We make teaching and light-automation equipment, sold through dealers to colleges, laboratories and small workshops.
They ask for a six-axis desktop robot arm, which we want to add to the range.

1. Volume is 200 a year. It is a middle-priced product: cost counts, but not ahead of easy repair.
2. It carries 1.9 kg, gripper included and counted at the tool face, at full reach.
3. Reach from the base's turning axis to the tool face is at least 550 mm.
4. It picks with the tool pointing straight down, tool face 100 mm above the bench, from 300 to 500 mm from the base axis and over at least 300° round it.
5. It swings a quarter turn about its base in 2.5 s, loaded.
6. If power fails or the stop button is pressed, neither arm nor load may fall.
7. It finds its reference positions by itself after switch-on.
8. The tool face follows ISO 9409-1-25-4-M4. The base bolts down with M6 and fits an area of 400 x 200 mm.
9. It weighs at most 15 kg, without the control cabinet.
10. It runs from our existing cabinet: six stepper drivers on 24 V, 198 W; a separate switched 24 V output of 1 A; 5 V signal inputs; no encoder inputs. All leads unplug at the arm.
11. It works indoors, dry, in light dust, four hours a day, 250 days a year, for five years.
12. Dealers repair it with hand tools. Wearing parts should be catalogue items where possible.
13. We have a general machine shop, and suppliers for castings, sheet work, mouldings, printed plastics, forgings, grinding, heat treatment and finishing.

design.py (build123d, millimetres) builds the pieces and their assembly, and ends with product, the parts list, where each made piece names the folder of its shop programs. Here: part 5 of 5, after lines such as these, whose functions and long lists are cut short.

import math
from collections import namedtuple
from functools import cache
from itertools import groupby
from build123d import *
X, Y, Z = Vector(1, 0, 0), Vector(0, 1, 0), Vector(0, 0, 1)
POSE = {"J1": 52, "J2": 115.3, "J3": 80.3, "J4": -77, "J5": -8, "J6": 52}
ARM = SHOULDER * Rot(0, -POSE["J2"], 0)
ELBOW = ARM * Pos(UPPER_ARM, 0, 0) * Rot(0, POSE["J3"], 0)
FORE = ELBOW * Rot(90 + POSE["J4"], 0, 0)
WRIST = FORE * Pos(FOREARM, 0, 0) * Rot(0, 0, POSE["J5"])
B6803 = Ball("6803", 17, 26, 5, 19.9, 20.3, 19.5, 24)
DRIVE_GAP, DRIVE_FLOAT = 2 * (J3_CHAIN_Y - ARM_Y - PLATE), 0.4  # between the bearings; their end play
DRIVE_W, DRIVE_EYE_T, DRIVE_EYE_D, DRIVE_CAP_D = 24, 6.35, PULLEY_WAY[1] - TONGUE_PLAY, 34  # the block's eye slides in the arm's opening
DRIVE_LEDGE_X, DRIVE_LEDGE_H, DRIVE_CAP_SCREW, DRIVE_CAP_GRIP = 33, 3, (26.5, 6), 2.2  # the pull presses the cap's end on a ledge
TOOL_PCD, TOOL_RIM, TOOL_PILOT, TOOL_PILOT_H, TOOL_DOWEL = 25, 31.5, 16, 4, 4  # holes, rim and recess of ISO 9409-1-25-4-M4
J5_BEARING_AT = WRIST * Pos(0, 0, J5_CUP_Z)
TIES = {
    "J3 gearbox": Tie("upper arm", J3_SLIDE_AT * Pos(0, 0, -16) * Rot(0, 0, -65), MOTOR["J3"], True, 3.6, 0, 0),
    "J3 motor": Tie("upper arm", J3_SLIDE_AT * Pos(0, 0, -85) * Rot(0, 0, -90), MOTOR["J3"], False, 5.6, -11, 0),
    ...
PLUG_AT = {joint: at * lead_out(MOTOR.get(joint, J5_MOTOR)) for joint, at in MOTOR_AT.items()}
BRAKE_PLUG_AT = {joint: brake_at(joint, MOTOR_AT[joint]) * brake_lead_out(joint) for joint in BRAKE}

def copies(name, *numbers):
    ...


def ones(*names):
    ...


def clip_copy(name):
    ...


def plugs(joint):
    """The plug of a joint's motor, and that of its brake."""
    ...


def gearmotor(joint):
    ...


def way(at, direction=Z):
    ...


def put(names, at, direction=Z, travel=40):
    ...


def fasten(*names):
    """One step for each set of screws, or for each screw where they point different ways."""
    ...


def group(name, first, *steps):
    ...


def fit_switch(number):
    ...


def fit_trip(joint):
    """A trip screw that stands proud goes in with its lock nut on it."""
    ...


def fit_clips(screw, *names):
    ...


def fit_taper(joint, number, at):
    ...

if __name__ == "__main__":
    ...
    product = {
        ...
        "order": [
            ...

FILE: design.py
            group("elbow", ones("J4 housing"), put(["J4 needle cup-1", "J4 needles-1"], ELBOW, -X), put(["J4 needle cup-2", "J4 needles-2"], ELBOW, X)),
            put("@elbow", ARM, -Y), *fasten("Ear flat screw", "Ear cap screw"),
            put("J4 motor block-1", ELBOW, -Z, 10), *fasten("Motor block screw"),
            put("J4 bracket-1", ELBOW, -Z, 20), *fasten("Bracket screw"),
            put(gearmotor("J4"), ELBOW, -X, 70), *fasten("J4 gearbox screw"),
            group("J5 drive", ones("J5 motor", "J5 rotor"), put("Knob-1", FORE, -X), put("J5 motor mount-1", FORE, X, 210), *fasten("J5 motor screw", "J4 trip screw"),
                  put("J4 shaft-1", FORE, X, 210), *fasten("J5 mount screw"), put(["Thrust washer-1", "Thrust cage-1", "Thick thrust washer-1"], FORE, X, 190)),
            put("@J5 drive", FORE, -X, 200),
            put(["Thick thrust washer-2", "Thrust cage-2", "Thrust washer-2"], FORE, X, 130),
            put("J4 hub-1", FORE, X, 130), put("J4 shaft nut-1", FORE, X, 130), *fasten("Hub screw"),
            group("J4 stage", ones("J4 pulley"), {"put": ["J4 belt-1"], "in_place": "wound"}),  # hung on the pulley, the belt slides over the hub with it
            put("@J4 stage", ELBOW, X, 140), *fasten("J4 pulley screw"),
            *fit_switch(4),
            group("carrier", ones("Belt carrier"), put(copies("Ball bush", 1, 2), FORE, -X), put(copies("Ball bush", 3, 4), FORE, X), put("Lead nut-1", FORE, -X), *fasten("Nut screw")),
            group("wrist support", ones("Wrist support"), fit_taper("J5", 1, J5_BEARING_AT), put(copies("Dowel", 2, 3), FORE, -Z), *fit_switch(5)),
            group("wrist", ones("J6 housing"), put("J5 stop pin-1", WRIST), put(gearmotor("J6"), WRIST, -X, 60), *fasten("J6 gearbox screw"),
                  put("Tool flange-1", WRIST, X), *fasten("Flange screw"), *fit_switch(6),
                  put("Wrist shaft-1", WRIST, -Z), *fasten("Wrist shaft screw"), put("J5 key-1", WRIST, X, 10), put("XL pulley-2", WRIST, -Z), *fasten("J5 pulley screw"),
                  put(["Thrust washer-3", "Thrust cage-3", "Thrust washer-4"], WRIST, Z, 30),
                  put("@wrist support", WRIST), put("Bearing cap-1", WRIST), *fasten("Cap screw"), *fit_trip("J5")),
            group("forearm", ones("Forearm housing"), put("@carrier", FORE, -Z), put(copies("Guide rod", 1, 2), FORE, X, 110), *fasten("Rod screw"),
                  put("Tip bearing-1", FORE, X), *fasten("Tip bearing screw"),
                  put("Idler block-1", FORE, -Z), *fasten("Idler lock screw"),
                  put(ones("Idler cup", "Idler needles"), FORE, -Z), put("Idler post-1", FORE, -Z), *fasten("Idler post screw"),
                  put("@wrist", FORE, Z, 70), *fasten("Wrist support screw"),
                  {"put": ["J5 belt-1"], "in_place": "wound"},  # endless: laid over pulley and idler while the block is slack
                  *fasten("Idler tension screw"),  # the lock screws stay snug until now
                  {"put": ["Belt clamp-1"], "path": [way(FORE, -4 * Y), way(FORE, -30 * Z)]}, *fasten("Belt clamp screw"),
                  put("Forearm spacer-1", FORE, -Z, 60), put("Forearm cover-1", FORE, -Z), *fasten("Forearm cover screw", "Forearm lid screw")),
            put("@forearm", FORE, X, 110), *fasten("Forearm screw"),
            *[put(plug, at[joint], Z, 10) for joint in POSE for plug, at in zip(plugs(joint), (PLUG_AT, BRAKE_PLUG_AT))],
            *fit_clips("Plate", "plate"), *fit_clips("Platform", "platform"), *fit_clips("Housing", "housing"), *fit_clips("Support", "support"),
            *fit_clips("Arm", "arm foot", "arm head"), put(clip_copy("elbow"), ELBOW, Y, 15), *fasten("Elbow clip screw"), *fit_clips("Forearm", "forearm rear", "forearm front"),
            *[{"put": [f"{name} tie-1"], "in_place": "tied"} for name in TIES],
        ],
        "show": [
            {"move": {"J1": -65, "J2": -55, "J3": 25, "J4": 77, "J5": -37, "J6": -52}, "seconds": 1.5},
            {"move": {"J2": -80, "J3": 30, "J5": -7}, "seconds": 0.7},
            {"move": {"J2": -40, "J3": 20, "J5": -57}, "seconds": 1},
            {"move": {"J1": 20, "J6": -170}, "seconds": 1.5},
            {"move": {"J2": -85, "J3": 10, "J5": -22}, "seconds": 1.1},
            {"move": {"J1": 0, "J2": 0, "J3": 0, "J4": 0, "J5": 0, "J6": 0}, "seconds": 2},
        ],
        # The block's ledge and the cap's end keep the drive sprocket's two bearings in line.
        "tolerances": {name: {"datums": [[DRIVE_CAP_SCREW[0], 0, 0], [DRIVE_LEDGE_X, 0, ledge_z + DRIVE_LEDGE_H / 2], [DRIVE_CAP_SCREW[0], DRIVE_W / 2, DRIVE_EYE_T / 2]],
                              "features": [{"at": [0, 0, seat_z], "size": "H7", "position": 0.03}]}
                       for name, seat_z, ledge_z in (("J3 drive block", -B6803.width / 2, DRIVE_GAP), ("J3 drive cap", B6803.width / 2, 0))},
        "stands": False,
        "mounted": ["Base spacer-1"],  # by four M6 bolts of the bench, through both layers of the base
        "spec": {"grams": 12250, "volts": 24, "watts": 198, "mates": [["Tool flange-1", f"PCD {TOOL_PCD}"]]},
    }
